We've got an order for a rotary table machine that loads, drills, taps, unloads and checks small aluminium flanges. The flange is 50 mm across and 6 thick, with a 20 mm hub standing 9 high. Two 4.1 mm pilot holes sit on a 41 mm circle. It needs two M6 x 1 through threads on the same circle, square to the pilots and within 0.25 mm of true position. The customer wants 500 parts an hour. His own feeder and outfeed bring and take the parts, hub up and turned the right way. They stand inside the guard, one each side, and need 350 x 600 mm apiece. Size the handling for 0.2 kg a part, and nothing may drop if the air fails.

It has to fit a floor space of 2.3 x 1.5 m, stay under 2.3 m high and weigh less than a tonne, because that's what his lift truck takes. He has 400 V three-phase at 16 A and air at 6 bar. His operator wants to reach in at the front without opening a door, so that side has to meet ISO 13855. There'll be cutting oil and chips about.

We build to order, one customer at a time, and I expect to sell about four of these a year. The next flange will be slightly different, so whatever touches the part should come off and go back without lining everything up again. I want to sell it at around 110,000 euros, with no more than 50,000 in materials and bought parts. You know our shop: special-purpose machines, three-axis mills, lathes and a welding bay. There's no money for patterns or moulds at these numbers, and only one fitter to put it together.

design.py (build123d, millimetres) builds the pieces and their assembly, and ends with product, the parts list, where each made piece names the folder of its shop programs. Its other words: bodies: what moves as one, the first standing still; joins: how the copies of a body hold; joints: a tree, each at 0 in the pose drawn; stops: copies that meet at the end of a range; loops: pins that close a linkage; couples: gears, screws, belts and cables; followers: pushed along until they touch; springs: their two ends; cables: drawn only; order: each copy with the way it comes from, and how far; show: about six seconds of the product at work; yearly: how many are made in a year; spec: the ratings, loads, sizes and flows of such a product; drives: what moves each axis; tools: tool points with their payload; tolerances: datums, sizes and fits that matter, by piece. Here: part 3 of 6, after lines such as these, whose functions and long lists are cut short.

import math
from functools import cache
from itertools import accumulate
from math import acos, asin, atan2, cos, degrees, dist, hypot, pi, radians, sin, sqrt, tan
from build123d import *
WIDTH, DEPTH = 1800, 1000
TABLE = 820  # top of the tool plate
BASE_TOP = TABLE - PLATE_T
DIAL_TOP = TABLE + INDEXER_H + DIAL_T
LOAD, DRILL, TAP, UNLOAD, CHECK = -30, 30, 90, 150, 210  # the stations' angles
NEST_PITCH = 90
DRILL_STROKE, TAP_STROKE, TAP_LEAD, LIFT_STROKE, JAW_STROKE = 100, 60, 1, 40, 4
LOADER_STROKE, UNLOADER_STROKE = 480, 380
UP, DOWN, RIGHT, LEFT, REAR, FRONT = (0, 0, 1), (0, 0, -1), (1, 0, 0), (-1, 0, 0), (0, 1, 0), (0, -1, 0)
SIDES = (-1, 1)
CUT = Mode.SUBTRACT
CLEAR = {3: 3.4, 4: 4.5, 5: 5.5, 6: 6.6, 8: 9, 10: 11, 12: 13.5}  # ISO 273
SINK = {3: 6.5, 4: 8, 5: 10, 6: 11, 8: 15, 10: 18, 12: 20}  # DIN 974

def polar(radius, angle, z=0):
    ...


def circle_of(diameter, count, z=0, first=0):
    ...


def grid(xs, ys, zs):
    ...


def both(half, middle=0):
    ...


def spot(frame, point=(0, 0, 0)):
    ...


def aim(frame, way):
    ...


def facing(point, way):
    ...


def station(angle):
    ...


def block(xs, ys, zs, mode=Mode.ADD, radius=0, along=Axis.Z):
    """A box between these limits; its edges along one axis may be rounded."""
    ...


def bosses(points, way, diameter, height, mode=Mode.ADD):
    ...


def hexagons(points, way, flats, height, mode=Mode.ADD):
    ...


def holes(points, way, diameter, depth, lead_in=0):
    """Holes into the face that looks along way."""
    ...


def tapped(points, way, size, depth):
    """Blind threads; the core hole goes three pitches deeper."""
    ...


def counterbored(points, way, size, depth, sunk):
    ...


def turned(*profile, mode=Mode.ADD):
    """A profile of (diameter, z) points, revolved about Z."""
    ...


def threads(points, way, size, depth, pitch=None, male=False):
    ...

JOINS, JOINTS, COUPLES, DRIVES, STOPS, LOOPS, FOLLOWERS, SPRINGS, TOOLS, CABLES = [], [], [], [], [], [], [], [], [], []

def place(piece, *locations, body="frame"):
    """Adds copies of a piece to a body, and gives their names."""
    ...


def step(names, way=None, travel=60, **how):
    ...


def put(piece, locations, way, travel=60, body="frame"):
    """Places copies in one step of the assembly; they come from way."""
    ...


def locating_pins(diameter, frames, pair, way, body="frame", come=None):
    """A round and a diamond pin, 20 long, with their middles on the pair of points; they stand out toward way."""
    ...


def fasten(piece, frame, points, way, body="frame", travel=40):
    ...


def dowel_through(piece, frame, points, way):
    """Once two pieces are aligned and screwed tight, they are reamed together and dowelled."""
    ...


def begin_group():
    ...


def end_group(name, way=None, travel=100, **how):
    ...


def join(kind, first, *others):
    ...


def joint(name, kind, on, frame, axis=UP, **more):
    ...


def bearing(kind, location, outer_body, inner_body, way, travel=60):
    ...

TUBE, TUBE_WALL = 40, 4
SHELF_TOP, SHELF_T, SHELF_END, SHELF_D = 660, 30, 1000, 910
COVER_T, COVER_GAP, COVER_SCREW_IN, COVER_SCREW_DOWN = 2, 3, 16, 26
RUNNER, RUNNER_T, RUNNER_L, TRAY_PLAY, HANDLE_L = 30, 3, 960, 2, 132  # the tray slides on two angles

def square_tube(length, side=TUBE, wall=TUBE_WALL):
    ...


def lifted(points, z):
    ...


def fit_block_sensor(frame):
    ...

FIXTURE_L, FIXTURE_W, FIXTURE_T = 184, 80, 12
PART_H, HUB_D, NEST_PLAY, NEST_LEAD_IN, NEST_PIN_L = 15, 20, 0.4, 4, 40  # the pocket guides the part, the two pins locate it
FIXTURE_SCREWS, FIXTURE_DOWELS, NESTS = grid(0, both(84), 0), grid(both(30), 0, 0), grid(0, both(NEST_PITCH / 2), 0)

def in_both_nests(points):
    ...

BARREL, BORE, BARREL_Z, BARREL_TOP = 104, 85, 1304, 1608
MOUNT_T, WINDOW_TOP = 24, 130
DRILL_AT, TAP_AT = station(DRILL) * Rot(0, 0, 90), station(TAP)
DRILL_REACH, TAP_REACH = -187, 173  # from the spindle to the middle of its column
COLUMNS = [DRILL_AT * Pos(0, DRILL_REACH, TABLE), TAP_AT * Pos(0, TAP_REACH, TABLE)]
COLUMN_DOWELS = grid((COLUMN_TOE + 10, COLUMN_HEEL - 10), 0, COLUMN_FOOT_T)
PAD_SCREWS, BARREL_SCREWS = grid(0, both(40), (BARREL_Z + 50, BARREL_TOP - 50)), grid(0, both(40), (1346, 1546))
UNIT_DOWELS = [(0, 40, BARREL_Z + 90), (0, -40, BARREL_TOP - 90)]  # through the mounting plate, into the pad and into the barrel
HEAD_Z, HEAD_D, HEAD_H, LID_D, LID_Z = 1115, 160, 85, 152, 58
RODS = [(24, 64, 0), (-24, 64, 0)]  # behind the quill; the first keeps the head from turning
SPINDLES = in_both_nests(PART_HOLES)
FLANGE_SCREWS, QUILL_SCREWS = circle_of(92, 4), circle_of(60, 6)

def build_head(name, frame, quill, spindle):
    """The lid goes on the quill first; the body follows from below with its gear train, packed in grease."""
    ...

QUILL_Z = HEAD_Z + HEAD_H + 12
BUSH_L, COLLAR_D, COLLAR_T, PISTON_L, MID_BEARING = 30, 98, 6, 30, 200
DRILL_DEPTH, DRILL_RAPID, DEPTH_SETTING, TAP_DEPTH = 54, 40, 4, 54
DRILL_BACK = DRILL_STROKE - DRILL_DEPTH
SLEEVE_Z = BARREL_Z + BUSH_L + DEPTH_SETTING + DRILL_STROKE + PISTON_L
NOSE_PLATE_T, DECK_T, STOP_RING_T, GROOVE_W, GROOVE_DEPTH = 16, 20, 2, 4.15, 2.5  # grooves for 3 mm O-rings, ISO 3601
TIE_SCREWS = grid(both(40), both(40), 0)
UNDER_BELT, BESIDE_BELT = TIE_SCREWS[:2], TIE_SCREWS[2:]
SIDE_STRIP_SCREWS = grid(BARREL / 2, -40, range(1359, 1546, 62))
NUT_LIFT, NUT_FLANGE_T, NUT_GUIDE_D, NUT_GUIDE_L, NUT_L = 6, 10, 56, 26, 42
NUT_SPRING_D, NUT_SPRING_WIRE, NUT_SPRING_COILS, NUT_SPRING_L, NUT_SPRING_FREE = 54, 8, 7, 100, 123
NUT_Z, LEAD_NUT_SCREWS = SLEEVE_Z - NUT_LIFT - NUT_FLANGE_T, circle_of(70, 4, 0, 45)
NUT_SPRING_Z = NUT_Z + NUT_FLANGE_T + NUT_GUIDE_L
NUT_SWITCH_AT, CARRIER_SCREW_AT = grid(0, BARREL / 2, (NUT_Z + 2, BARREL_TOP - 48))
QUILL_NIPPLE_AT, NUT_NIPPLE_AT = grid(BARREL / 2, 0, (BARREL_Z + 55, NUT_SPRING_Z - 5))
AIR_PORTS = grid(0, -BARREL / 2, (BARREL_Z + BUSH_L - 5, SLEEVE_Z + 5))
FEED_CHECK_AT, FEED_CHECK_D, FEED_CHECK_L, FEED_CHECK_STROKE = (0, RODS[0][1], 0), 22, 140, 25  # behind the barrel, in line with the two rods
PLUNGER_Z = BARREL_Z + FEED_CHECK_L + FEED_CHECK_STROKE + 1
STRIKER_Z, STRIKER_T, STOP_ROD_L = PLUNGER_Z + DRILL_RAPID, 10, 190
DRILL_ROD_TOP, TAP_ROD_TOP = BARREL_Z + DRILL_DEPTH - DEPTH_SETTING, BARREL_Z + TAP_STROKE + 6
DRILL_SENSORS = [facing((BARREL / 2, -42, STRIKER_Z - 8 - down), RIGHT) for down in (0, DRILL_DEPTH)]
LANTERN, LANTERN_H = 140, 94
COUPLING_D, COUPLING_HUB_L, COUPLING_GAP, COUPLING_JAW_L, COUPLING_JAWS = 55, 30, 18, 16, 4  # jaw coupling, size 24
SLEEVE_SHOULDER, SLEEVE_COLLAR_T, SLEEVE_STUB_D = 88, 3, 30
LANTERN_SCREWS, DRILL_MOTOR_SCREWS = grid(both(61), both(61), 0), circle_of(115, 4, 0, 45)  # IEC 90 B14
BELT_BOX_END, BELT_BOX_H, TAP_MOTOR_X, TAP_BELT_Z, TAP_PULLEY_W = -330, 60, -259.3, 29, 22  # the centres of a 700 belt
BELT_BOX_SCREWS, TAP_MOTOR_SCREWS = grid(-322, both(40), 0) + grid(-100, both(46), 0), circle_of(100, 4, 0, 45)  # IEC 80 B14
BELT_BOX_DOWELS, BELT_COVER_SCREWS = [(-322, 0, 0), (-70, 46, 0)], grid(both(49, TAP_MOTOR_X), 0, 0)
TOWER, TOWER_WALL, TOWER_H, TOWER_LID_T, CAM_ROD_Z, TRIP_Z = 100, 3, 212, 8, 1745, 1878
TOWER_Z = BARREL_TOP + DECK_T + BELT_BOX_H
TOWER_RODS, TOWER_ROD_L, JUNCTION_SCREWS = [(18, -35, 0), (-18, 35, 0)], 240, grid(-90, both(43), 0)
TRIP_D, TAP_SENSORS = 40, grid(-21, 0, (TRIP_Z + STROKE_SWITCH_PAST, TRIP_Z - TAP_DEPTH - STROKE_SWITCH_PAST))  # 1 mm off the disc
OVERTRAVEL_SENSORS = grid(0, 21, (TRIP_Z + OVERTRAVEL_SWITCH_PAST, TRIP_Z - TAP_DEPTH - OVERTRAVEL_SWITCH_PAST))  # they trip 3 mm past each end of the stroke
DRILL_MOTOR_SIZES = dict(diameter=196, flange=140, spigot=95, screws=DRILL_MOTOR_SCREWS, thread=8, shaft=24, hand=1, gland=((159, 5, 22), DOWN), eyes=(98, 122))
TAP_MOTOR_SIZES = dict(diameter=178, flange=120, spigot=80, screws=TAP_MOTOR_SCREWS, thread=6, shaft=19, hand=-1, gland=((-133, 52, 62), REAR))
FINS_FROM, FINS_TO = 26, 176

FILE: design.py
def make_motor(diameter, flange, spigot, screws, thread, shaft, hand, gland, eyes=()):
    core, box = diameter - 26, diameter / 2 + 8
    with BuildPart() as motor:
        turned((0, -3), (spigot - 0.02, -3), (spigot - 0.02, 0), (flange, 0), (flange, 10), (core, 14), (core, FINS_TO), (diameter - 4, FINS_TO), (diameter - 4, FINS_TO + 12), (0, FINS_TO + 12))
        with Locations((0, 0, (FINS_FROM + FINS_TO) / 2)):
            with PolarLocations(diameter / 2 - 9, 48):
                Box(14, 3.5, FINS_TO - FINS_FROM)
        for z in (FINS_FROM - 10, FINS_TO - 22):
            bosses(circle_of(diameter - 20, 4, z, 45), UP, 22, 22)
        block((hand * (core / 2 - 12), hand * box), both(36), (44, 152))
        with BuildSketch(Plane.XZ):
            Polygon(*[(hand * (box + x), z) for x, z in ((0, 24), (66, 20), (72, 26), (72, 168), (66, 174), (18, 172), (0, 156))][::hand], align=None)
        extrude(amount=52, both=True)
        block((hand * (box + 56), hand * (box + 57)), (-53, -51), (10, 180), CUT)
        hexagons([gland[0]], gland[1], 24, 18)
        bosses(grid(hand * (box + 72), both(42), (36, 158)), (hand, 0, 0), 9, 3)  # the screws of the terminal box's lid
        for z in eyes:  # bosses for a lifting eye
            bosses([(0, 2 - core / 2, z)], FRONT, 20, 15)
            holes([(0, -diameter / 2, z)], FRONT, 8, 10)
        holes([(0, 0, -3)], DOWN, shaft + 1.06, 170)
        holes([(0, 0, -3)], DOWN, shaft + 16, 4)
        holes([(0, 0, 50)], DOWN, 81, 90.1)
        holes(screws, DOWN, thread, 17)
    return motor.part


def make_cowl(diameter, height):
    with BuildPart() as cowl:
        turned((diameter - 4, 0), (diameter, 0), (diameter, height - 36), (diameter - 2, height - 33), (diameter - 2, height - 4), (diameter - 10, height), (0, height), (0, height - 1.5),
               (diameter - 11, height - 1.5), (diameter - 4, height - 5))
        with Locations(*[p for p in grid(range(-60, 61, 15), range(-60, 61, 15), height) if 20 < hypot(*p[:2]) < 66]):
            Box(10, 10, 6, mode=CUT)
        for angle in range(45, 360, 90):  # its four screws
            bosses([polar(diameter / 2 - 1, angle, 7)], polar(1, angle), 9, 4)
    return cowl.part


def make_rotor(shaft, length, key):
    with BuildPart() as rotor:
        turned((0, -length), (shaft, -length), (shaft, 0), (shaft + 1, 0), (shaft + 1, 50.05), (80, 50.05), (80, 140.05), (shaft + 1, 140.05), (shaft + 1, 165), (0, 165))
        block((0, shaft / 2 + 2.5), both(key / 2), (6 - length, -8))
        holes([(0, 0, -length)], DOWN, 6, 12)
    return rotor.part


def make_motor_plug():
    with BuildPart() as plug:
        bosses([(0, 0, 0)], UP, 31, 4)
        block(both(9), both(1.2), (2, 4), CUT)
    return plug.part


def make_rating_plate():
    with BuildPart() as plate:
        block(both(25), both(35), (0, 1), radius=2)
    return plate.part


def make_tower_rod():
    with BuildPart() as rod:
        bosses([(0, 0, 0)], UP, 6, TOWER_ROD_L)
    return rod.part


def place_motor(piece, frame, sizes, body, turn=0):
    plug_x = sizes["hand"] * (sizes["diameter"] / 2 + 43)
    parts = place(piece, frame) + place(f"{piece} rotor", frame * Rot(0, 0, turn), body=body) + place(f"{piece} cowl", frame * Pos(0, 0, FINS_TO))
    return parts + place(f"{piece} plug", *[frame * facing((plug_x, -52, z), FRONT) for z in (68, 126)])


def fit_lead_nut(carrier):
    body, seat = "lead nut", TAP_AT * Pos(0, 0, NUT_SPRING_Z)
    spring = put("Lead nut spring", seat, DOWN, 130)
    nut = put("Lead nut", TAP_AT * Pos(0, 0, NUT_Z), DOWN, body=body)
    screws = fasten("Shoulder screw", TAP_AT, lifted(LEAD_NUT_SCREWS, SLEEVE_Z), DOWN)  # driven while a press holds the spring in
    joint(body, "slide", "frame", TAP_AT * Pos(0, 0, SLEEVE_Z + 10), range=[0, NUT_LIFT])
    STOPS.extend({"joint": body, "at": at, "between": [nut, stop]} for at, stop in ((0, screws[0]), (NUT_LIFT, carrier)))
    SPRINGS.append({"copy": spring, "from": ["frame", spot(seat, (0, 0, NUT_SPRING_L))], "to": [body, spot(seat)]})


def build_quill(name, frame, angle):
    """Barrel, quill, spindle and guides: the part that both units share."""
    title, quill, spindle, air = name.capitalize(), f"{name} feed", f"{name} spindle", name == "drill"
    upright, nose = station(angle), station(angle) * Rot(0, 0, angle) * Pos(0, 0, QUILL_Z)
    seal = lambda size, z, body="frame": step(place(f"O-ring {size}", upright * Pos(0, 0, z), body=body), in_place="opened")  # stretched or folded into its groove
    step(place(f"{title} barrel", frame * Pos(0, 0, BARREL_Z)))
    if not air:
        put("Side strip", frame * Pos(BARREL / 2, -40, BARREL_Z), aim(frame, RIGHT))
        fasten("Screw M6x16", frame * Pos(6, 0, 0), SIDE_STRIP_SCREWS, RIGHT)
        fasten("Grease nipple", frame, [QUILL_NIPPLE_AT, NUT_NIPPLE_AT], RIGHT)
    begin_group()
    tube = step(place(f"{title} quill", nose, body=quill))[0]
    join("press", tube, bearing("6004", nose * Pos(0, 0, MID_BEARING), quill, spindle, UP, 190)[0])
    begin_group()
    shaft = step(place("Drill spindle" if air else "Tap lead screw spindle", nose, body=spindle))[0]
    join("press", shaft, *[bearing("6004", nose * Pos(0, 0, z), quill, spindle, UP, 560)[1] for z in (0, 12)])
    end_group(spindle, DOWN, 560)
    put("Lock nut", nose * Pos(0, 0, MID_BEARING + 12), UP, 340, spindle)
    if air:
        seal(80, SLEEVE_Z - DRILL_BACK - PISTON_L / 2, quill)
    else:
        step(place("Guide ring", upright * Pos(0, 0, BARREL_Z + BUSH_L + TAP_STROKE + PISTON_L / 2 - 2), body=quill), in_place="wound")  # a strip, laid round its groove
    end_group(f"{name} quill", DOWN, 480)
    begin_group()
    bush = step(place("Quill bush", upright * Pos(0, 0, BARREL_Z)))[0]
    join("press", bush, *seal(75, BARREL_Z))  # it is sprung into its groove
    seal(82, BARREL_Z + 10)
    end_group(f"{name} bush", DOWN, 200)
    plate = put("Nose plate", upright * Pos(0, 0, BARREL_Z), DOWN, 170)
    fasten("Screw M8x25", upright, lifted(TIE_SCREWS, BARREL_Z - NOSE_PLATE_T + 8.5), DOWN)
    begin_group()
    sleeve = step(place("Tail sleeve" if air else "Nut carrier", upright * Pos(0, 0, SLEEVE_Z)))[0]
    if air:
        seal(80, SLEEVE_Z + 26)
        join("press", sleeve, *seal(65, SLEEVE_Z + 18))  # it is sprung into its groove
    else:
        fit_lead_nut(sleeve)
    end_group(f"{name} tail sleeve", UP, 310)
    head = nose * Pos(0, 0, HEAD_Z - QUILL_Z)
    put("Quill flange", head * Pos(0, 0, HEAD_H), DOWN, 90, quill)
    fasten("Screw M5x16, thread lock", head, lifted(QUILL_SCREWS, HEAD_H + 6), DOWN, quill)
    joint(quill, "slide", "frame", upright * Pos(0, 0, BARREL_Z), DOWN, range=[-DRILL_BACK, DRILL_DEPTH] if air else [0, TAP_STROKE])
    joint(spindle, "hinge", quill, nose * Pos(0, 0, 12))
    build_head(name, head, quill, spindle)
    fasten("Drill guide rod" if air else "Guide rod", upright, lifted(RODS if air else RODS[:1], HEAD_Z + HEAD_H), UP, quill, 130)
    return tube, shaft, sleeve, plate if air else bush


def mount_unit(name, frame, reach, column):
    plate = frame * Pos(-BARREL / 2 - MOUNT_T, 0, 0)
    mount = put(f"{name.capitalize()} mounting plate", plate * facing((0, 0, BARREL_Z), RIGHT), aim(frame, LEFT), 15)
    fasten("Screw M8x40", plate, BARREL_SCREWS, LEFT, travel=50)
    dowel_through(mount, plate, UNIT_DOWELS, LEFT)
    end_group(f"{name} unit", path=[aim(frame, (-5, 0, 0)), [0, 0, 700]])
    fasten("Screw M10x40", plate * Pos(0, reach, 0), PAD_SCREWS, LEFT, travel=50)
    dowel_through(mount, plate * Pos(0, reach, 0), UNIT_DOWELS, LEFT)
    dowel_through(f"Column foot-{column + 1}", COLUMNS[column], COLUMN_DOWELS, UP)


def build_drilling_unit():
    upright, deck = station(DRILL), DRILL_AT * Pos(0, 0, BARREL_TOP)
    begin_group()
    quill, spindle, tail, nose_plate = build_quill("drill", DRILL_AT, DRILL)
    put("Air elbow", [DRILL_AT * facing(p, FRONT) * Rot(0, 0, 90) for p in AIR_PORTS], RIGHT)
    for at in DRILL_SENSORS:
        fit_block_sensor(DRILL_AT * at)
    check = upright * Pos(*FEED_CHECK_AT)
    _, plunger = step(place("Feed check body", check * Pos(0, 0, BARREL_Z)) + place("Feed check rod", check * Pos(0, 0, PLUNGER_Z), body="feed check"), UP)
    on_rods = lambda piece, z, rods=RODS: fasten(piece, upright, lifted(rods, z), UP, "drill feed", STOP_ROD_L)
    on_rods("Stop rod", DRILL_ROD_TOP - 11 + STOP_ROD_L)
    stop, _ = on_rods("Depth stop", BARREL_Z + DRILL_DEPTH, RODS[:1]) + on_rods("Nut M8", BARREL_Z + DRILL_DEPTH + 8, RODS[:1])
    on_rods("Nut M8", STRIKER_Z - 6.8)
    striker = put("Striker", upright * Pos(0, 0, STRIKER_Z), UP, body="drill feed")
    on_rods("Nut M8", STRIKER_Z + STRIKER_T)
    put("Bearing stop ring", deck * Pos(0, 0, COLLAR_T), UP, 80)
    begin_group()  # off the barrel, an anvil bears the inner ring while the sleeve is pressed in
    plate = step(place("Drill deck", deck))[0]
    outer, inner = bearing("6005", deck * Pos(0, 0, DECK_T - 12), "frame", "drill motor", UP, 80)
    low_hub = upright * Rot(0, 0, DRILL) * Pos(0, 0, BARREL_TOP + DECK_T + SLEEVE_COLLAR_T)
    high_hub = low_hub * Pos(0, 0, 2 * COUPLING_HUB_L + COUPLING_GAP) * Rot(180, 0, 0)
    sleeve = put("Drill coupling sleeve", low_hub * Pos(0, 0, -SLEEVE_SHOULDER - SLEEVE_COLLAR_T), UP, 150, "drill motor")
    end_group("drill deck", UP, 150)
    fasten("Screw M8x30", deck, lifted(TIE_SCREWS, DECK_T - 9), UP)
    put("Key 8x20", low_hub * Pos(SLEEVE_STUB_D / 2 - 4, 0, COUPLING_HUB_L / 2), aim(low_hub, RIGHT), 20, "drill motor")

    def fit_hub(piece, frame, key_top):
        put(piece, frame, aim(frame, UP), body="drill motor")
        fasten("Set screw M5x8", frame, [(key_top + 8, 0, COUPLING_HUB_L / 2)], RIGHT, "drill motor", 20)

    fit_hub("Sleeve coupling hub", low_hub, 18)
    put("Coupling spider", low_hub * Pos(0, 0, COUPLING_HUB_L + COUPLING_GAP / 2), UP, body="drill motor")
    join("press", plate, outer, *locating_pins(5, [deck], circle_of(120, 2, DECK_T), UP))
    join("press", sleeve, inner)
    begin_group()
    motor = step(place_motor("Drill motor", upright * Pos(0, 0, BARREL_TOP + DECK_T + LANTERN_H), DRILL_MOTOR_SIZES, "drill motor", DRILL))
    fit_hub("Motor coupling hub", high_hub, 14.5)
    put("Motor lantern", deck * Pos(0, 0, DECK_T), DOWN, 80)
    fasten("Screw M8x100", deck, lifted(DRILL_MOTOR_SCREWS, DECK_T + 8.5), DOWN, travel=120)
    end_group("drill motor", UP, 120)
    fasten("Screw M8x35", deck, LANTERN_SCREWS, DOWN)
    mount_unit("drill", DRILL_AT, DRILL_REACH, column=0)
    joint("drill motor", "hinge", "frame", deck * Pos(0, 0, DECK_T + LANTERN_H))
    joint("feed check", "slide", "frame", check * Pos(0, 0, BARREL_Z + FEED_CHECK_L), DOWN, range=[0, FEED_CHECK_STROKE])
    FOLLOWERS.append({"joint": "feed check", "between": [plunger, striker], "toward": -1})  # its own spring returns it
    STOPS.append({"joint": "drill feed", "at": -DRILL_BACK, "between": [quill, tail]})
    STOPS.append({"joint": "drill feed", "at": DRILL_DEPTH, "between": [stop, nose_plate]})
    COUPLES.append({"follows": "drill motor", "drive": "drill spindle", "ratio": 1, "between": [sleeve, spindle]})
    DRIVES.append({"joint": "drill spindle", "by": motor[:2], "rated": 5, "peak": 12, "speed": 2850 * 6, "brake": True})
    DRIVES.append({"joint": "drill feed", "by": ["Drill barrel-1", quill], "rated": 1400, "peak": 1400, "speed": 125})  # at 6 bar downward; it returns with 750 N


def build_tapping_unit():
    deck, box, top = TAP_AT * Pos(0, 0, BARREL_TOP), TAP_AT * Pos(0, 0, BARREL_TOP + DECK_T), TAP_AT * Pos(0, 0, TOWER_Z)
    keyed, motor_at = box * Rot(0, 0, TAP), top * Pos(TAP_MOTOR_X, 0, 0)
    begin_group()
    quill, spindle, _, bush = build_quill("tap", TAP_AT, TAP)
    fasten("Screw M6x16", TAP_AT, [CARRIER_SCREW_AT], REAR)
    fasten("Barrel sensor", TAP_AT, [(0, BORE / 2 + 0.3, NUT_SWITCH_AT[2])], REAR)
    fasten("Sensor nut", TAP_AT, [NUT_SWITCH_AT], REAR)
    put("Bearing stop ring", deck * Pos(0, 0, COLLAR_T), UP, 160)
    begin_group()  # off the barrel, an anvil bears the inner ring while the sleeve is pressed in
    plate = step(place("Tap deck", deck))[0]
    lower = bearing("6005", box * Pos(0, 0, -12), "frame", "tap sleeve", UP, 150)
    begin_group()
    sleeve = step(place("Tap drive sleeve", keyed, body="tap sleeve"))[0]
    put("Key 8x20", keyed * Pos(8.5, 0, TAP_BELT_Z), aim(keyed, RIGHT), body="tap sleeve")
    wheel = put("Spindle pulley", keyed * Pos(0, 0, TAP_BELT_Z), UP, body="tap sleeve")
    upper = bearing("6005", box * Pos(0, 0, 42), "frame", "tap sleeve", UP)
    end_group("drive sleeve", UP, 150)
    end_group("tap deck", UP, 160)
    fasten("Screw M8x30", deck, lifted(UNDER_BELT, DECK_T - 9), UP)
    join("press", plate, lower[0], *locating_pins(5, [box], BELT_BOX_DOWELS[::-1], UP))
    join("press", sleeve, wheel, lower[1], upper[1])
    belt = step(place("Tap belt", box * Pos(0, 0, TAP_BELT_Z) * Rot(0, 0, 180)), in_place="wound")[0]  # endless: laid in slack
    begin_group()
    motor = step(place_motor("Tap motor", motor_at, TAP_MOTOR_SIZES, "tap motor") + place("Tap motor rating plate", motor_at * facing((0, -87, 110), FRONT)))
    put("Belt housing", box, DOWN, 70)
    fasten("Washer M6", motor_at, lifted(TAP_MOTOR_SCREWS, -18), DOWN, travel=60)
    fasten("Screw M6x35, thread lock", motor_at, lifted(TAP_MOTOR_SCREWS, -21), DOWN, travel=80)
    end_group("tap motor", UP, 140)
    pinion = put("Motor pulley", box * Pos(TAP_MOTOR_X, 0, TAP_BELT_Z), DOWN, body="tap motor")
    end = box * facing((TAP_MOTOR_X, 0, TAP_BELT_Z - TAP_PULLEY_W / 2), DOWN)
    put("Large washer", end, DOWN, body="tap motor")
    fasten("Button screw M6x16, thread lock", end, [(0, 0, 3)], UP, "tap motor")
    put("Belt cover", deck, DOWN)
    fasten("Button screw M4x10", deck, lifted(BELT_COVER_SCREWS, -COVER_T), DOWN)
    fasten("Screw M8x100", top, BESIDE_BELT, UP, travel=110)
    fasten("Screw M6x35", deck, BELT_BOX_SCREWS, DOWN)
    put("Cam rod", TAP_AT * Pos(0, 0, CAM_ROD_Z), UP, body="tap spindle")
    put("Trip disc", TAP_AT * Pos(0, 0, TRIP_Z - 3), UP, body="tap spindle")
    fasten("Screw M6x16, thread lock", TAP_AT, [(0, 0, TRIP_Z + 3)], UP, "tap spindle")
    put("Tower rod", [top * Pos(*p) for p in lifted(TOWER_RODS, TOWER_H + TOWER_LID_T + 7 - TOWER_ROD_L)], UP)
    put("Tower base", top * Pos(0, 0, TOWER_H / 4), UP, 240)
    put("Switch tower", top * Pos(0, 0, 3 * TOWER_H / 4), UP, 140)
    fasten("Barrel sensor", TAP_AT, OVERTRAVEL_SENSORS, REAR)
    fasten("Sensor nut", TAP_AT, [(x, TOWER / 2, z) for x, _, z in OVERTRAVEL_SENSORS], REAR, travel=20)
    fasten("Barrel sensor", TAP_AT, TAP_SENSORS, LEFT)
    fasten("Sensor nut", TAP_AT, [(-TOWER / 2, y, z) for _, y, z in TAP_SENSORS], LEFT, travel=20)
    begin_group()
    step(place("Tower lid", top * Pos(0, 0, TOWER_H)))
    put("Rod cap", top * Pos(0, 0, TOWER_H + TOWER_LID_T), UP)
    fasten("Screw M6x20", top, grid(both(21), 0, TOWER_H - 2), DOWN)
    end_group("tower lid", UP)
    fasten("Nut M6", top, lifted(TOWER_RODS, TOWER_H + TOWER_LID_T), UP)
    put("Junction box", top * Pos(JUNCTION_SCREWS[0][0], 0, 0), FRONT, 120)
    fasten("Screw M4x12", top, lifted(JUNCTION_SCREWS, 4), UP)
    mount_unit("tap", TAP_AT, TAP_REACH, column=1)
    STOPS.append({"joint": "tap feed", "at": TAP_STROKE, "between": [quill, bush]})
    joint("tap sleeve", "hinge", "frame", box)
    joint("tap motor", "hinge", "frame", motor_at)
    COUPLES.append({"follows": "tap spindle", "drive": "tap feed", "ratio": -360 / TAP_LEAD, "between": [spindle, "Lead nut-1"]})
    COUPLES.append({"follows": "tap sleeve", "drive": "tap spindle", "ratio": 1, "between": [sleeve, spindle]})
    COUPLES.append({"follows": "tap motor", "drive": "tap sleeve", "between": [pinion, wheel], "belt": belt})
    DRIVES.append({"joint": "tap feed", "by": motor[:2], "rated": 1500, "peak": 3000, "speed": round(700 * TAP_LEAD / 60, 1), "brake": True})

# ---------------------------------------------------------------- loaders; X points from the station to the side bay
BEAM_Z, BEAM_TOP, BEAM_W, END_CAP_L, END_CAP_Z, DAMPER_Z = 1180, 1227, 44, 28, 1156, 1169
CARRIAGE_X, CARRIAGE_Z, ADAPTER_T, BEAM_SPACER_T = (-70, 30), 1150, 12, 8
LIFT_TOP, ARM_Z = CARRIAGE_Z - ADAPTER_T, BEAM_TOP + BEAM_SPACER_T + TUBE / 2
ARM_OFFSET, POST_BACK, CLAMP, POST_WALL = 55, -122, 66, 4
LOADER = dict(name="loader", frame=station(LOAD), stroke=LOADER_STROKE, arm=217, box=73, upper=10, lower=3)
UNLOADER = dict(name="unloader", frame=station(UNLOAD) * Rot(0, 0, 180), stroke=UNLOADER_STROKE, arm=182, box=27, upper=7, lower=2)
CHECK_AT, CHECK_TOP, CHECK_POST = station(CHECK) * Rot(0, 0, CHECK + 180), 1230, (-91, -66, TABLE)
POSTS = [side["frame"] * Pos(side["arm"] - ARM_OFFSET, POST_BACK, TABLE) for side in (LOADER, UNLOADER)] + [CHECK_AT * Pos(*CHECK_POST)]
POST_FOOT_SCREWS, POST_FOOT_PINCH = grid(0, (-38, 52), 10), grid(12, 30, (28, 60))
STAY_X, STAY_Y, STAY_Z = 117, -262, 1315
STAY_AT, STAY_FOOT_SCREWS = station(LOAD) * Pos(STAY_X, STAY_Y, TABLE), grid(both(38), both(19), 14)
STAY_PLATE_SCREWS, STAY_FLANGE_SCREWS = grid(both(12, STAY_X), 0, BEAM_TOP - 9), grid(STAY_X, 0, both(29, STAY_Z))
ADAPTER_SCREWS, LIFT_SCREWS, LIFT_BACK_SCREWS = grid((-62, -40), both(20), 0), grid(0, both(14), 0), grid(-16, both(12), -36)
LIFT_TABLE_SCREWS, GRIPPER_SCREWS, FINGER_SCREWS = grid(20, both(14), (-75, -110)), grid(20, 0, (-80, -108)), grid(18, both(4), -132)
LIFT_PORTS, GRIPPER_PORTS = grid((-11.5, 1.5), 31, -12), grid(-29, both(6), -80)
PINION_R, GRIP_TRAVEL, FINGER_VEE = 2.5, 2, 120
PROBE_Z, PROBE_T = 997, 8
PROBE_PINS, PROBE_SCREWS = grid(both(29), both(78), 0), grid(25, both(12), 0)
VALVE_BOX_SCREWS = grid(-TUBE / 2, 0, (175, 305))
LINK, LINK_H, LINK_W, LINK_BEND, CHAIN_Y, CHAIN_Z = 32.5, 36, 32, 30, -48, 1174
CHAIN_RISE, CHAIN_START = LINK / sin(radians(LINK_BEND / 2)), 38


def pinch(points, way, sunk, through):
    """A clamp's M6 screws: the head's recess, the clear hole up to the slit, the thread beyond."""
    bosses(points, way, SINK[6], sunk, CUT)
    holes(points, way, CLEAR[6], through)
    holes(points, way, 6, 28)


def pinch_threads(points, way):
    return threads([[p - 13 * w for p, w in zip(point, way)] for point in points], way, 6, 15)


def make_post_foot():
    with BuildPart() as foot:
        block(both(28), (-48, 62), (0, 10), radius=6)
        block(both(28), (-28, 40), (0, 76), radius=4)
        block(both(TUBE / 2), both(TUBE / 2), (0, 76), CUT)
        block(both(1), (0, 40), (10, 76), CUT)
        pinch(POST_FOOT_PINCH, RIGHT, 20, 12)
        holes(POST_FOOT_SCREWS, UP, CLEAR[8], 10)
    return foot.part


CROSS_POST_PINCH, CROSS_ARM_PINCH = grid(-29, -12, both(20)), grid(ARM_OFFSET + 29, both(20), 12)


def make_cross_clamp():
    with BuildPart() as clamp:
        block((-38, ARM_OFFSET + 38), both(CLAMP / 2), both(CLAMP / 2))
        chamfer(clamp.edges(), 2)
        block(both(TUBE / 2), both(TUBE / 2), both(CLAMP), CUT)
        block(both(TUBE / 2, ARM_OFFSET), both(CLAMP), both(TUBE / 2), CUT)
        block((-40, 0), both(1), both(CLAMP), CUT)
        block((ARM_OFFSET, ARM_OFFSET + 40), both(CLAMP), both(1), CUT)
        pinch(CROSS_POST_PINCH, FRONT, 25, 12)
        pinch(CROSS_ARM_PINCH, UP, 25, 12)
    return clamp.part


POST_L, CHECK_POST_L, ARM_ENDS, CHECK_ARM_ENDS = 470, 426, (POST_BACK - 36, 26), (-102, 26)


def make_post(length, screws=()):
    with BuildPart() as post:
        square_tube(length, wall=POST_WALL)
        if screws:
            holes([(x, y, z - length / 2) for x, y, z in screws], LEFT, 4, POST_WALL)
    return post.part


def make_loader_arm():
    middle = sum(ARM_ENDS) / 2
    with BuildPart() as arm:
        square_tube(ARM_ENDS[1] - ARM_ENDS[0], wall=POST_WALL)
        holes(grid(0, TUBE / 2, both(12, middle)), REAR, CLEAR[6], TUBE)
        holes(grid(0, TUBE / 2, both(12, middle)), REAR, SINK[6], POST_WALL)  # the heads pass, and clamp the far wall
        holes([(CHAIN_START + x, TUBE / 2, middle - CHAIN_Y - y) for x, y, _ in CHAIN_END_SCREWS], REAR, 4, POST_WALL)
    return arm.part


def make_check_arm():
    with BuildPart() as arm:
        square_tube(CHECK_ARM_ENDS[1] - CHECK_ARM_ENDS[0], wall=POST_WALL)
        screws = [(-TUBE / 2, 0, sum(CHECK_ARM_ENDS) / 2 - y) for _, y, _ in LIFT_BACK_SCREWS]
        counterbored(screws, LEFT, 5, TUBE, POST_WALL)
    return arm.part


def make_tube_plug():
    with BuildPart() as plug:
        block(both(TUBE / 2), both(TUBE / 2), (0, 4), radius=4)
        block(both(TUBE / 2 - POST_WALL), both(TUBE / 2 - POST_WALL), (-12, 0), radius=1)
    return plug.part


def make_beam_spacer():
    with BuildPart() as spacer:
        block(both(30), both(BEAM_W / 2), (0, BEAM_SPACER_T), radius=2)
        holes(grid(0, both(12), 0), DOWN, CLEAR[6], BEAM_SPACER_T)
    return spacer.part


def rodless(side):
    return f"guided rodless air cylinder 25 x {side['stroke']}, magnetic piston, 295 N at 6 bar"


def beam_threads(side):
    """Points, way, size and depth of each set of tapped holes in a beam."""
    near, far = CARRIAGE_X[0] - END_CAP_L, CARRIAGE_X[1] + side["stroke"] + END_CAP_L
    sets = [(grid(side["arm"], both(12), BEAM_TOP), UP, 6, 14), (grid(both(62, side["box"]), 0, BEAM_TOP), UP, 4, 10), (grid((near + 14, far - 14), 0, BEAM_TOP), UP, 5, 5),
            ([(near, 0, DAMPER_Z)], LEFT, 12, END_CAP_L), ([(far, 0, DAMPER_Z)], RIGHT, 12, END_CAP_L)]
    return sets + [([(x, -BEAM_W / 2, z) for x, _, z in STAY_PLATE_SCREWS], FRONT, 6, 12)] * (side is LOADER)


def make_beam(side):
    near, far = CARRIAGE_X[0], CARRIAGE_X[1] + side["stroke"]
    with BuildPart() as beam:
        block((near, far), both(BEAM_W / 2), (BEAM_Z, BEAM_TOP), radius=1.5, along=Axis.X)
        for y in both(BEAM_W / 2):
            block((near, far), both(4, y), (BEAM_Z + 6, BEAM_Z + 14), CUT)
            block((near, far), both(4, y), (BEAM_Z + 24, BEAM_Z + 29), CUT)
        for x in (near - END_CAP_L, far):
            block((x, x + END_CAP_L), both(BEAM_W / 2 + 1), (END_CAP_Z, BEAM_TOP), radius=3, along=Axis.X)
        for holes_here in beam_threads(side):
            holes(*holes_here)
    return beam.part


def make_carriage():
    beam = BEAM_Z - CARRIAGE_Z
    with BuildPart() as carriage:
        block(CARRIAGE_X, both(29), (0, beam + 22), radius=2, along=Axis.X)
        block(CARRIAGE_X, both(BEAM_W / 2 - 3.97), (beam - 0.03, 60), CUT)
        for zs in ((beam - 0.03, beam + 6.03), (beam + 13.97, 60)):
            block(CARRIAGE_X, both(BEAM_W / 2 + 0.5), zs, CUT)
        holes(ADAPTER_SCREWS, DOWN, 5, 12)
    return carriage.part


def make_shock_absorber():
    with BuildPart() as absorber:
        turned((0, -END_CAP_L), (12, -END_CAP_L), (12, 36), (9, 36), (9, 42), (0, 42))
        hexagons([(0, 0, 0)], UP, 17, 5)
    return absorber.part


def make_reed_switch():
    with BuildPart() as switch:
        Box(28, 4, 5)
    return switch.part


def make_black_box(length, width, height, screw):
    with BuildPart() as box:
        block(both(length / 2), both(width / 2), (0, height), radius=3)
        block(both(length / 5), both(2), (height - 1, height), CUT)
        counterbored(grid(both(screw), 0, height), UP, 4, height, height - 6)
    return box.part


STAY_PINCH = grid(12, 29, 45)


def make_stay_foot():
    with BuildPart() as foot:
        bosses([(0, 0, 0)], UP, 112, 14)
        block(both(27), (-27, 39), (0, 66), radius=3)
        holes([(0, 0, 66)], UP, 40, 66)
        block(both(1), (0, 40), (14, 66), CUT)
        pinch(STAY_PINCH, RIGHT, 20, 12)
        holes(STAY_FOOT_SCREWS, UP, CLEAR[8], 14)
    return foot.part


TEE_PINCH, TEE_ARM_PINCH, STAY_FLANGE_PINCH = [(12, -29, 0)], [(12, 45, 23)], [(23, 12, 25)]


def make_tee_clamp():
    with BuildPart() as clamp:
        block(both(31), (-38, 65), (-19, 32), radius=8)
        holes([(0, 0, -19)], DOWN, 40, 39)
        holes([(0, 65, 0)], REAR, 30, 40)
        block(both(1), (-40, 0), (-19, 20), CUT)
        block(both(1), (25, 65), (0, 32), CUT)
        pinch(TEE_PINCH + TEE_ARM_PINCH, RIGHT, 20, 12)
    return clamp.part


def make_stay_flange():
    with BuildPart() as flange:
        turned((0, 0), (78, 0), (78, 10), (42, 10), (42, 38), (0, 38))
        block((0, 31), both(16), (10, 38))
        holes([(0, 0, 38)], UP, 30, 38)
        block((0, 32), both(1), (10, 38), CUT)
        pinch(STAY_FLANGE_PINCH, REAR, 10, 12)
        holes(grid(0, both(29), 10), UP, CLEAR[6], 10)
    return flange.part


def make_stay_plate():
    flat = lambda points: [(x - STAY_X, z - STAY_Z, 0) for x, _, z in points]
    with BuildPart() as plate:
        block(both(22), (BEAM_TOP - STAY_Z - 18, 40), (0, 10), radius=3)
        holes(flat(STAY_PLATE_SCREWS), DOWN, CLEAR[6], 10)
        holes(flat(STAY_FLANGE_SCREWS), DOWN, 6, 10)
    return plate.part


CHAIN_END_SCREWS = grid(-25, both(5), 0)


def chain_end(side):
    """Where the chain's last pin lies, from the lift's axis."""
    return side["arm"] + CHAIN_START + (side["upper"] - side["lower"]) * LINK - side["stroke"]


def make_adapter_plate():
    with BuildPart() as plate:
        with BuildSketch():
            Polygon((-70, 29), (-70, -29), (-34, -29), (-34, -66), (-8, -66), (-8, -29), (40, -29), (40, 29), align=None)
            fillet(vertices(), 6)
        extrude(amount=ADAPTER_T)
        holes(ADAPTER_SCREWS, DOWN, CLEAR[5], ADAPTER_T)
        counterbored([spot(Rot(0, 0, LOAD), p) for p in lifted(LIFT_SCREWS, ADAPTER_T)], UP, 5, ADAPTER_T, 5.5)
        holes([(x + chain_end(side), y + CHAIN_Y, 0) for side in (LOADER, UNLOADER) for x, y, _ in CHAIN_END_SCREWS], DOWN, 4, ADAPTER_T)
    return plate.part


MINI_SLIDE = "guided mini slide air cylinder 20 x 40, 188 N at 6 bar, with check valve and two position sensors"


def make_lift_body():
    with BuildPart() as body:
        block((-16, 7.97), both(22), (-80, 0), radius=2)
        block((7, 11), both(3), (-80, 0))
        block((11, 14), both(6), (-80, 0))
        for y in both(22):
            block((-7, -3), both(3, y), (-80, 0), CUT)
        for side in SIDES:
            bosses([(x, side * y, z) for x, y, z in LIFT_PORTS], (0, -side, 0), 8, 9)
        holes(LIFT_SCREWS, UP, 5, 12)
        holes(LIFT_BACK_SCREWS, LEFT, 5, 12)
        holes([(-4, 0, -80)], DOWN, 8.06, 10)
        holes([(-4, 0, -74)], DOWN, 14.06, LIFT_STROKE + 9)
    return body.part


def make_lift_table():
    foot = -80 - LIFT_STROKE
    with BuildPart() as table:
        block((8, 20), both(22), (foot, -4 - LIFT_STROKE))
        block((8, 11), both(3.5), (foot, 0), CUT)
        block((10.97, 14.03), both(6.03), (foot, 0), CUT)
        block((-16, 20), both(22), (foot - 8, foot))
        bosses([(-4, 0, foot)], UP, 8, LIFT_STROKE + 6)
        bosses([(-4, 0, -74)], UP, 14, 8)
        holes(LIFT_TABLE_SCREWS, RIGHT, 4, 8)
    return table.part


def make_gripper_plate():
    with BuildPart() as plate:
        block((20, 30), both(60), (-126, -64), radius=3, along=Axis.X)
        counterbored([(30, y, z) for _, y, z in LIFT_TABLE_SCREWS + in_both_nests(GRIPPER_SCREWS)], RIGHT, 4, 10, 4.5)
    return plate.part


GRIPPER = "parallel gripper, air cylinder 16 bore, rack and pinion, 4 a jaw, 60 N, with closing spring 20 N and position sensor"


def make_gripper_body():
    with BuildPart() as body:
        block(both(20), both(13), (-126, -68), radius=2)
        for y in both(13):
            block(both(2), both(2.5, y), (-108, -68), CUT)
        bosses(GRIPPER_PORTS, RIGHT, 8, 9)
        block(both(20), both(4.03), (-126, -122), CUT)
        block(both(14), both(8.03), (-123.03, -117.97), CUT)
        holes(GRIPPER_SCREWS, RIGHT, 4, 8)
        holes([(0, 0, -118)], DOWN, 2 * PINION_R + 0.06, 14)
        holes([(0, 0, -112.03)], DOWN, 9, 3.06)
    return body.part


def make_gripper_pinion():
    with BuildPart() as pinion:
        bosses([(0, 0, -122.5)], UP, 2 * PINION_R, 18)
        bosses([(0, 0, -112)], UP, 8, 3)
    return pinion.part


def make_gripper_jaw():
    with BuildPart() as jaw:
        for ys, zs in (((PINION_R + 0.03, 4), (-124, -123)), (both(4), (-127, -123.1)), (both(8), (-137, -126.05))):
            block((JAW_STROKE, 14), ys, zs)
        block((-2, 14), (PINION_R + 0.03, 8), (-123, -118))  # its rack, without the teeth
        holes([(14, y, z) for _, y, z in FINGER_SCREWS], RIGHT, 3, 9)
    return jaw.part


def make_finger():
    """It bears under the jaw, and its vee centres the part's hub."""
    half = radians(FINGER_VEE / 2)
    apex = HUB_D / 2 / sin(half) + GRIP_TRAVEL
    lip = apex - 8 / tan(half)
    with BuildPart() as finger:
        block((14, 18), both(8), (-155, -127))
        with BuildSketch(Plane.XY.offset(-155)):
            Polygon((lip, -8), (18, -8), (18, 8), (lip, 8), (apex, 0), align=None)
            fillet(vertices().sort_by(Axis.Y)[2], 5)
        extrude(amount=18)
        holes(FINGER_SCREWS, RIGHT, CLEAR[3], 4)
    return finger.part


def make_part_sensor():
    with BuildPart() as sensor:
        block((30, 34), (-90, -36), (-140, -100))
        block((14, 34), (-94, -78), (-172, -138), radius=2)
        bosses([(30, -NEST_PITCH / 2, -108)], LEFT, 7.5, 4.5)
        holes([(34, -NEST_PITCH / 2, -108)], RIGHT, CLEAR[4], 9)
    return sensor.part


def chain_cheeks(pivot, other, inner, height=LINK_H):
    """A pair of side plates, round about one pivot and hollow about the other."""
    near, far = (10, 12.8) if inner else (13, LINK_W / 2)
    with BuildSketch(Plane.XZ) as cheek:
        with Locations((pivot, 0)):
            Circle(19)
        Rectangle(200, LINK_H, mode=Mode.INTERSECT)
        with Locations(((pivot + other) / 2, 0)):
            Rectangle(LINK, height)
        with Locations((other, 0)):
            Circle(19.3, mode=CUT)
    for side in SIDES:
        extrude(Pos(0, side * near, 0) * cheek.sketch, amount=far - near, dir=(0, side, 0))
        bosses([(pivot, side * 12.8, 0)], (0, side, 0), 10 if inner else 10.2, 0.8 if inner else 2, Mode.ADD if inner else CUT)


CHAIN = "cable chain 20 x 29, pitch 32.5, bend radius 63"


def make_chain_link():
    with BuildPart() as link:
        for side in SIDES:
            block(both(2.8, LINK / 2), both(LINK_W / 2), (side * 14.5, side * LINK_H / 2))
        chain_cheeks(0, LINK, inner=True)
        chain_cheeks(LINK, 0, inner=False)
    return link.part


FIXED_END_DROP, MOVING_END_DROP = CHAIN_Z + CHAIN_RISE - ARM_Z - TUBE / 2, CHAIN_Z - CARRIAGE_Z


def make_chain_end(drop, pins):
    with BuildPart() as end:
        chain_cheeks(0, -LINK, pins, height=10)
        for side in SIDES:
            block((-31, -10), (side * 10, side * 12.8) if pins else (side * 13, side * LINK_W / 2), both(5))
            block((-31, -21), (side * 10, side * LINK_W / 2), (-drop, 5))
        block((-31, -18), both(LINK_W / 2), (-drop, -14.5))
        counterbored(lifted(CHAIN_END_SCREWS, -14.5), UP, 4, drop, drop - 18.5)
    return end.part


def chain_angles(side, travel):
    """The bend at each link's first pin, with the carriage so far in."""
    middle, bend = side["upper"] + 90 / LINK_BEND - travel / 2 / LINK, LINK_BEND
    for _ in range(8):  # the bow opens until it spans both runs
        angles = [bend * max(min(k + 0.5, middle + 90 / bend) - max(k - 0.5, middle - 90 / bend), 0) for k in range(side["upper"] + 180 // LINK_BEND + side["lower"])]
        bend *= sum(LINK * sin(radians(heading)) for heading in accumulate(angles)) / CHAIN_RISE
    return [round(angle, 3) for angle in angles]


def chain_links(side):
    """Each link's body and place."""
    at, links = side["frame"] * Pos(side["arm"] + CHAIN_START, CHAIN_Y, CHAIN_Z + CHAIN_RISE), []
    for k, angle in enumerate(chain_angles(side, 0)):
        links.append((f"{side['name']} chain {k + 1}", at * Rot(0, angle, 0)))
        at = links[-1][1] * Pos(LINK, 0, 0)
    return links


def build_post(frame, post_piece, arm_piece, arm_z, arm_middle, arm_end):
    foot = put("Post foot", frame, UP, 15)
    fasten("Screw M8x25", frame, POST_FOOT_SCREWS, UP)
    post = put(post_piece, frame * Pos(0, 0, (POST_L if post_piece == "Loader post" else CHECK_POST_L) / 2), UP, 100)
    fasten("Screw M6x25", frame, POST_FOOT_PINCH, RIGHT, travel=45)
    top = frame * Pos(0, 0, arm_z - TABLE)
    clamp = put("Cross clamp", top, UP, 100)
    arm = put(arm_piece, top * facing((ARM_OFFSET, arm_middle, 0), FRONT), aim(frame, FRONT), 190)
    fasten("Screw M6x25", top, CROSS_POST_PINCH, FRONT, travel=50)
    fasten("Screw M6x25", top, CROSS_ARM_PINCH, UP, travel=50)
    join("press", arm, put("Tube plug", top * facing((ARM_OFFSET, arm_end, 0), FRONT), aim(frame, FRONT)))
    join("clamp", foot, post)
    join("clamp", clamp, post, arm)


def fit_lift(name, frame, on, way=None):
    parts = step(place("Lift body", frame, body=on) + place("Lift table", frame, body=name), way)
    joint(name, "slide", on, frame * Pos(12, 0, -60), range=[0, LIFT_STROKE])
    DRIVES.append({"joint": name, "by": parts, "rated": 158, "peak": 188, "speed": 200})


def build_loader(side, post):
    name, frame, stroke, arm = side["name"], side["frame"], side["stroke"], side["arm"]
    traverse, lift = f"{name} traverse", f"{name} lift"
    out = frame * Pos(stroke, 0, 0)
    tool = Pos(*spot(out, (0, 0, LIFT_TOP))) * Rot(0, 0, LOAD)
    build_post(post, "Loader post", "Loader arm", ARM_Z, sum(ARM_ENDS) / 2 - POST_BACK, ARM_ENDS[0] - POST_BACK)
    begin_group()
    slide = step(place(f"{name.capitalize()} beam", frame) + place(f"{name.capitalize()} carriage", out * Pos(0, 0, CARRIAGE_Z), body=traverse))
    arm_screws, box_screws, ports, near, far = [points for points, *_ in beam_threads(side)[:5]]
    stops = fasten("Shock absorber", frame, far, RIGHT) + fasten("Shock absorber", frame, near, LEFT)
    put("Flow control", [frame * Pos(*p) * Rot(0, 0, 180 * k) for k, p in enumerate(ports)], UP)
    join("clamp", slide[0], *put("Reed switch", [frame * Pos(x, BEAM_W / 2 - 2, BEAM_Z + 26.5) for x in (-20, stroke - 20)], aim(frame, REAR)))
    put("Distributor box", frame * Pos(side["box"], 0, BEAM_TOP), UP)
    fasten("Screw M4x12", frame * Pos(0, 0, 6), box_screws, UP, travel=60)
    begin_group()
    fit_lift(lift, tool, traverse)
    put("Adapter plate", out * Pos(0, 0, LIFT_TOP), UP, body=traverse)
    fasten("Screw M5x16", tool, lifted(LIFT_SCREWS, ADAPTER_T - 5.5), UP, traverse)
    end_group(lift, DOWN)
    fasten("Screw M5x20", out, lifted(ADAPTER_SCREWS, LIFT_TOP), DOWN, traverse)
    put("Gripper plate", tool, aim(tool, RIGHT), body=lift)
    fasten("Screw M4x12", tool * Pos(5.5, 0, 0), LIFT_TABLE_SCREWS, RIGHT, lift)
    for k, nest in enumerate(NESTS):
        at, jaws = tool * Pos(*nest), [f"{name} jaw {2 * k + n}" for n in (1, 2)]
        frames, pinion = [at, at * Rot(0, 0, 180)], f"{name} pinion {k + 1}"
        begin_group()
        unit = step(place("Gripper body", at, body=lift) + [place("Gripper jaw", f, body=jaw)[0] for f, jaw in zip(frames, jaws)] + place("Gripper pinion", at, body=pinion))
        for f, jaw in zip(frames, jaws):
            put("Gripper finger", f, aim(f, RIGHT), body=jaw)
            fasten("Screw M3x12, thread lock", f, FINGER_SCREWS, RIGHT, jaw)
            joint(jaw, "slide", lift, f * Pos(9, 0, -120), LEFT, range=[0, JAW_STROKE])
        end_group(f"{name} gripper {k + 1}", DOWN)
        if side is UNLOADER and k == 0:
            put("Part sensor", tool, aim(tool, RIGHT), body=lift)
            fasten("Screw M4x12", at * Pos(5.5, 0, 0), GRIPPER_SCREWS[:1], RIGHT, lift)
            fasten("Screw M4x20", at * Pos(14, 0, 0), GRIPPER_SCREWS[1:], RIGHT, lift)
        else:
            fasten("Screw M4x12", at * Pos(5.5, 0, 0), GRIPPER_SCREWS, RIGHT, lift)
        joint(pinion, "hinge", lift, at * Pos(0, 0, -112))
        COUPLES.append({"follows": pinion, "drive": jaws[0], "ratio": degrees(1 / PINION_R), "between": [unit[3], unit[1]], "unit": True})
        COUPLES.append({"follows": jaws[1], "drive": pinion, "ratio": radians(PINION_R), "between": [unit[2], unit[3]], "unit": True})
        DRIVES.append({"joint": jaws[0], "by": unit[:2], "rated": 100, "peak": 120, "speed": 80})
        TOOLS.append({"on": unit[0], "at": spot(at, (0, 0, -145)), "payload_kg": 0.2})
    end_group(name, aim(frame, REAR), 100)
    put("Beam spacer", frame * Pos(arm, 0, BEAM_TOP), aim(frame, RIGHT))
    fasten("Screw M6x25, thread lock", frame, lifted(arm_screws, ARM_Z - TUBE / 2 + POST_WALL), UP, travel=70)
    joint(traverse, "slide", "frame", out * Pos(sum(CARRIAGE_X) / 2, 0, BEAM_Z + 10), LEFT, range=[0, stroke], after={lift: LIFT_STROKE})
    DRIVES.append({"joint": traverse, "by": slide, "rated": 250, "peak": 295, "speed": 400})
    STOPS.extend({"joint": traverse, "at": at, "between": [slide[1], stop]} for at, stop in zip((0, stroke), stops))

    links, on = chain_links(side), traverse
    put("Chain fixed end", links[0][1], UP)
    fasten("Screw M4x8", links[0][1], lifted(CHAIN_END_SCREWS, 4 - FIXED_END_DROP), UP)
    for body, at in links:
        step(place("Chain link", at, body=body), in_place="opened")  # its pins spring into the cheeks of the last one
    for (body, at), angle in zip(links[::-1], [0] + chain_angles(side, 0)[::-1]):
        joint(body, "hinge", on, at * Pos(LINK, 0, 0), FRONT, range=[-2 - angle, LINK_BEND + 2 - angle], limp=True)
        on = body
    end = out * Pos(chain_end(side), CHAIN_Y, CHAIN_Z)
    step(place("Chain moving end", end, body=traverse), in_place="opened")  # sprung in like a link
    fasten("Screw M4x12", end, lifted(CHAIN_END_SCREWS, 4 - MOVING_END_DROP), UP, traverse)
    LOOPS.append({"between": [on, "frame"], "at": spot(links[0][1]), "axis": list(REAR)})


def build_stay():
    """The loader's long beam has a second, round post."""
    top, plate = STAY_AT * Pos(0, 0, STAY_Z - TABLE), station(LOAD) * facing((STAY_X, -BEAM_W / 2, STAY_Z), FRONT)
    put("Stay plate", plate, UP)
    fasten("Screw M6x20", station(LOAD) * Pos(0, -BEAM_W / 2 - 10, 0), STAY_PLATE_SCREWS, FRONT)
    begin_group()
    foot = step(place("Stay foot", STAY_AT))[0]
    post = put("Stay post", STAY_AT, UP, 80)
    tee = put("Tee clamp", top, UP)
    arm = put("Stay arm", plate * Pos(0, 0, 10), REAR)
    flange = put("Stay flange", plate * Pos(0, 0, 10), REAR)
    fasten("Screw M6x25", STAY_AT, STAY_PINCH, RIGHT, travel=50)
    fasten("Screw M6x25", top, TEE_PINCH + TEE_ARM_PINCH, RIGHT, travel=50)
    fasten("Screw M6x25", plate * Pos(0, 0, 10), STAY_FLANGE_PINCH, REAR)
    end_group("stay", path=[[0, -5, 0], [0, 0, 600]])
    fasten("Screw M8x30", STAY_AT, STAY_FOOT_SCREWS, UP)
    fasten("Screw M6x20", station(LOAD) * Pos(0, -BEAM_W / 2 - 20, 0), STAY_FLANGE_SCREWS, FRONT, travel=25)
    join("clamp", foot, post)
    join("clamp", tee, post, arm)
    join("clamp", flange, arm)


# ---------------------------------------------------------------- blow-out and check station
def make_probe_hanger():
    foot = PROBE_Z + PROBE_T - CHECK_TOP
    with BuildPart() as hanger:
        block((20, 30), both(20), (foot, -64))
        holes(LIFT_TABLE_SCREWS, LEFT, CLEAR[4], 10)
        tapped(lifted(PROBE_SCREWS, foot), DOWN, 5, 10)
    return hanger.part


def make_probe_plate():
    with BuildPart() as plate:
        block(both(36), both(86), (0, PROBE_T), radius=2)
        holes(PROBE_SCREWS, DOWN, CLEAR[5], PROBE_T)
        holes(PROBE_PINS, DOWN, 6, PROBE_T)
        holes(NESTS, DOWN, 12, PROBE_T)
        holes(SPINDLES, DOWN, 5, PROBE_T)
    return plate.part


def make_blow_nozzle():
    with BuildPart() as nozzle:
        turned((1.5, -18), (3.5, -18), (3.5, -6), (5, -6), (5, 0), (9, 0), (9, 16), (10, 16), (10, 19), (4, 19), (4, 6), (1.5, 6))
    return nozzle.part


def build_check_station():
    top, plate, body = CHECK_AT * Pos(0, 0, CHECK_TOP), CHECK_AT * Pos(0, 0, PROBE_Z), "check slide"
    build_post(POSTS[2], "Check post", "Check arm", CHECK_TOP + LIFT_BACK_SCREWS[0][2], sum(CHECK_ARM_ENDS) / 2 - CHECK_POST[1], CHECK_ARM_ENDS[0] - CHECK_POST[1])
    put("Valve box", POSTS[2] * facing((-TUBE / 2, 0, 240), LEFT) * Rot(0, 0, 90), aim(CHECK_AT, LEFT))
    fasten("Screw M4x10", POSTS[2] * Pos(-6, 0, 0), VALVE_BOX_SCREWS, LEFT, travel=70)
    begin_group()
    fit_lift(body, top, "frame")
    put("Probe hanger", top, aim(top, RIGHT), body=body)
    fasten("Screw M4x16", top * Pos(10, 0, 0), LIFT_TABLE_SCREWS, RIGHT, body)
    probe = put("Probe plate", plate, DOWN, body=body)
    fasten("Screw M5x16", plate, PROBE_SCREWS, DOWN, body)
    join("press", probe, *put("Dowel 6x45", [plate * Pos(*p) for p in lifted(PROBE_PINS, DIAL_TOP + FIXTURE_T + 0.5 - PROBE_Z)], DOWN, body=body))
    fasten("Barrel sensor", plate, lifted(NESTS, -5), UP, body)
    fasten("Sensor nut", plate, lifted(NESTS, PROBE_T), UP, body)  # they lock the sensors' gap
    fasten("Blow nozzle", plate, lifted(SPINDLES, PROBE_T), UP, body)
    end_group("check slide", path=[[0, 0, 40], aim(top, (80, 0, 0)), [0, 0, 300]])
    fasten("Screw M5x12, thread lock", top * Pos(-POST_WALL, 0, 0), LIFT_BACK_SCREWS, LEFT, travel=60)


# ---------------------------------------------------------------- guard
BAR, SLOT, LIP, SLOT_DEPTH, CORE_HOLE, TAB = 30, 8.2, 2.2, 9, 6.8, 4
KEY_HOLE = 7  # the hex key reaches the screw heads in the slots through it
GUARD_H, INNER_POST_X, LOW_RAIL_Z, MID_RAIL_Z = 1140, 425, 845, 1361
GUARD_TOP, POST_X, POST_Y = BASE_TOP + GUARD_H, (WIDTH - BAR) / 2, (DEPTH - BAR) / 2
TOP_BAR_Z, LINTEL = GUARD_TOP - BAR / 2, GUARD_TOP - BAR
SIDE_BAY, CENTRE_BAY, DOOR_BAY = POST_X - INNER_POST_X - BAR, 2 * INNER_POST_X - BAR, DEPTH - 2 * BAR
PANE_T, PANE_IN, DOOR_GAP, DOOR_SWING, ANCHOR_Z = 4, 7, 3, 137, 10
SIDE_DOOR_H, REAR_DOOR_H, HANDLE_Z = 927, 1073, 1340
BOX_W, BOX_H, BOX_D, BOX_PROUD = 250, 350, 110, 30
SIDE_PANE, CENTRE_PANE = (SIDE_BAY, LINTEL - LOW_RAIL_Z - BAR / 2), (CENTRE_BAY, LINTEL - MID_RAIL_Z - BAR / 2)
SIDE_DOOR_PANE, REAR_DOOR_PANE = [(bay - 2 * (DOOR_GAP + BAR), high - 2 * BAR) for bay, high in ((DOOR_BAY, SIDE_DOOR_H), (CENTRE_BAY, REAR_DOOR_H))]
DOSER_RAILS, DOSER_XS, DOSER_Y = (920, 1140), (583, 813), DEPTH / 2 + BAR + 88
# A fixed panel closes each end between the shelf and the side door, with a door's gap above and below
END_PANEL_Z, END_PANEL_H = (SHELF_TOP + LINTEL - DOOR_GAP - SIDE_DOOR_H) / 2, LINTEL - 3 * DOOR_GAP - SIDE_DOOR_H - SHELF_TOP
END_PANEL_SCREWS = grid(both(POST_Y), (5, 140), 0)


def slot_outline(reach):
    side = [(SLOT / 2, reach), (SLOT / 2, BAR / 2 - LIP), (8.25, BAR / 2 - LIP), (8.25, 10.2), (4.05, BAR / 2 - SLOT_DEPTH)]
    side = side if reach else side[2:]
    return [(-x, y) for x, y in side] + side[::-1]


def make_bar(length, ends=(), across=(), through=(), anchored=False):
    """30 x 30 profile with three 8 mm slots; its closed face looks to -Y."""
    with BuildPart() as bar:
        with BuildSketch():
            RectangleRounded(BAR, BAR, 2)
            for turn in (0, 90, 180, 270):
                Polygon(*slot_outline(0 if turn == 180 else BAR), align=None, rotation=turn, mode=CUT)
            Circle(CORE_HOLE / 2, mode=CUT)
        extrude(amount=length)
        for end in ends:
            holes([(0, 0, end * length)], UP if end else DOWN, 8, 20)
        if across:
            holes(grid(BAR / 2, 0, across), RIGHT, KEY_HOLE, BAR)
        if through:
            holes(grid(0, -BAR / 2, through), FRONT, KEY_HOLE, BAR)
        if anchored:
            holes([(0, BAR / 2 - SLOT_DEPTH, ANCHOR_Z)], REAR, 5, 5)
    return bar.part


def make_post_anchor():
    with BuildPart() as anchor:
        turned((0, -8), (8, -8), (8, 0), (6.7, 0), (6.7, ANCHOR_Z - 3), (4.6, ANCHOR_Z - 2.6), (4.6, ANCHOR_Z + 2.6), (6.7, ANCHOR_Z + 3), (6.7, 18), (5, 19), (0, 19))
    return anchor.part


def make_post_cap():
    with BuildPart() as cap:
        block(both(BAR / 2), both(BAR / 2), (0, 2.5), radius=2)
        bosses([(0, 0, 0)], DOWN, CORE_HOLE + 0.2, 7)
    return cap.part


def box_notch(width, height):
    block((width / 2 - BOX_W - 1, width), (-height, BOX_H + 1 - height / 2), both(10), CUT, 6)


def make_pane(width, height, notched=False):
    with BuildPart() as pane:
        Box(width + 2 * PANE_IN, height + 2 * PANE_IN, PANE_T)
        if notched:
            box_notch(width, height)
    return pane.part


def make_gasket(width, height, notched=False):
    with BuildPart() as gasket:
        Box(width + 2 * SLOT_DEPTH, height + 2 * SLOT_DEPTH, SLOT - 0.1)
        Box(width - 6, height - 6, BAR, mode=CUT)
        Box(width + 2 * PANE_IN, height + 2 * PANE_IN, PANE_T, mode=CUT)
        if notched:
            box_notch(width, height)
    return gasket.part


def make_hammer_nut():
    with BuildPart() as nut:
        turned((6, -4.2), (12.4, -4.2), (16, -2.4), (16, 0), (7.7, 0), (7.7, 1.6), (6, 1.6))
        Box(7.8, 20, 20, mode=Mode.INTERSECT)
    return nut.part


def slot_nuts(frame, points, way, along, body="frame"):
    """Hammer nuts under these points of a bar's face; the slot runs along."""
    for point in points:
        at = frame * Plane(origin=point, x_dir=along, z_dir=way).location * Pos(0, 0, -LIP)
        step(place("Hammer nut", at, body=body), aim(at, UP), 15, turn={"at": spot(at), "axis": aim(at, UP), "angle": 90})


def slot_screws(frame, points, way, body="frame"):
    fasten("Screw M6x12", frame * Pos(*[TAB * w for w in way]), points, way, body, 45)


def make_angle_bracket():
    with BuildPart() as bracket:
        with BuildSketch():
            Polygon((0, 0), (28, 0), (28, TAB), (TAB, 28), (0, 28), align=None)
        extrude(amount=11, both=True)
        block((TAB, 28), (TAB, 28), both(8), CUT)
        holes([(19, 0, 0)], FRONT, CLEAR[6], TAB)
        holes([(0, 19, 0)], LEFT, CLEAR[6], TAB)
    return bracket.part


def make_joining_plate():
    with BuildPart() as plate:
        block(both(43), both(13), (0, TAB), radius=3)
        holes(grid((-BAR, 0, BAR), 0, 0), DOWN, CLEAR[6], TAB)
    return plate.part


HINGE_X, HINGE_OUT, HINGE_SCREWS = (BAR + DOOR_GAP) / 2, 5.5, both(13)


def make_hinge_leaf(fixed):
    way = 1 if fixed else -1
    with BuildPart() as leaf:
        block((way * 5.6, way * 27), (HINGE_OUT - TAB, HINGE_OUT), both(25))
        for low, high in ((-25, -10.05), (10.05, 25)) if fixed else ((-10, 10),):
            bosses([(0, 0, low)], UP, 10, high - low)
            block((0, way * 6), (HINGE_OUT - TAB, 4.9), (low, high))
        Cylinder(2.5 if fixed else 2.53, 50, mode=Mode.ADD if fixed else CUT)
        holes(grid(way * HINGE_X, HINGE_OUT, HINGE_SCREWS), REAR, CLEAR[6], TAB)
    return leaf.part


def make_handle():
    with BuildPart() as handle:
        block(both(9), (-42, 30), both(HANDLE_L / 2 + 9), radius=18, along=Axis.X)
        block(both(9), (-30, 30), both(HANDLE_L / 2 - 8), CUT, 10, Axis.X)
        block(both(9), (0, 30), both(HANDLE_L), CUT)
        counterbored(grid(0, -42, both(HANDLE_L / 2)), FRONT, 6, 42, 42 - TAB)
    return handle.part


SWITCH_SCREWS = grid(0, both(9), BAR / 2)


def make_door_switch():
    with BuildPart() as switch:
        block((0, 78), both(41), (-30, -1), radius=3)
        block((0, TAB), both(17), (-1, 26))
        for side in SIDES:
            block((8, 28), (side * 18, side * 41), (-19.5, -16.5), CUT)
        holes(SWITCH_SCREWS, LEFT, CLEAR[6], TAB)
    return switch.part


def make_actuator():
    with BuildPart() as actuator:
        block(both(11), (0, TAB), (-34, 1.5))
        block(both(7), (0, 32), both(1.5))
        holes([(0, 0, -22)], FRONT, CLEAR[6], TAB)
    return actuator.part


DOOR_STOP_SCREWS, DOOR_STOP_IN = grid(both(15), 0, 0), 130  # each door shuts on a plate under its lintel, 2 mm before the actuator would bottom


def make_door_stop():
    with BuildPart() as stop:
        block(both(26), (-13, 40), (0, TAB), radius=3)
        holes(DOOR_STOP_SCREWS, DOWN, CLEAR[6], TAB)
    return stop.part


def make_door_buffer():
    with BuildPart() as buffer:
        block(both(10), (0, 8), both(22), radius=2, along=Axis.Y)
    return buffer.part
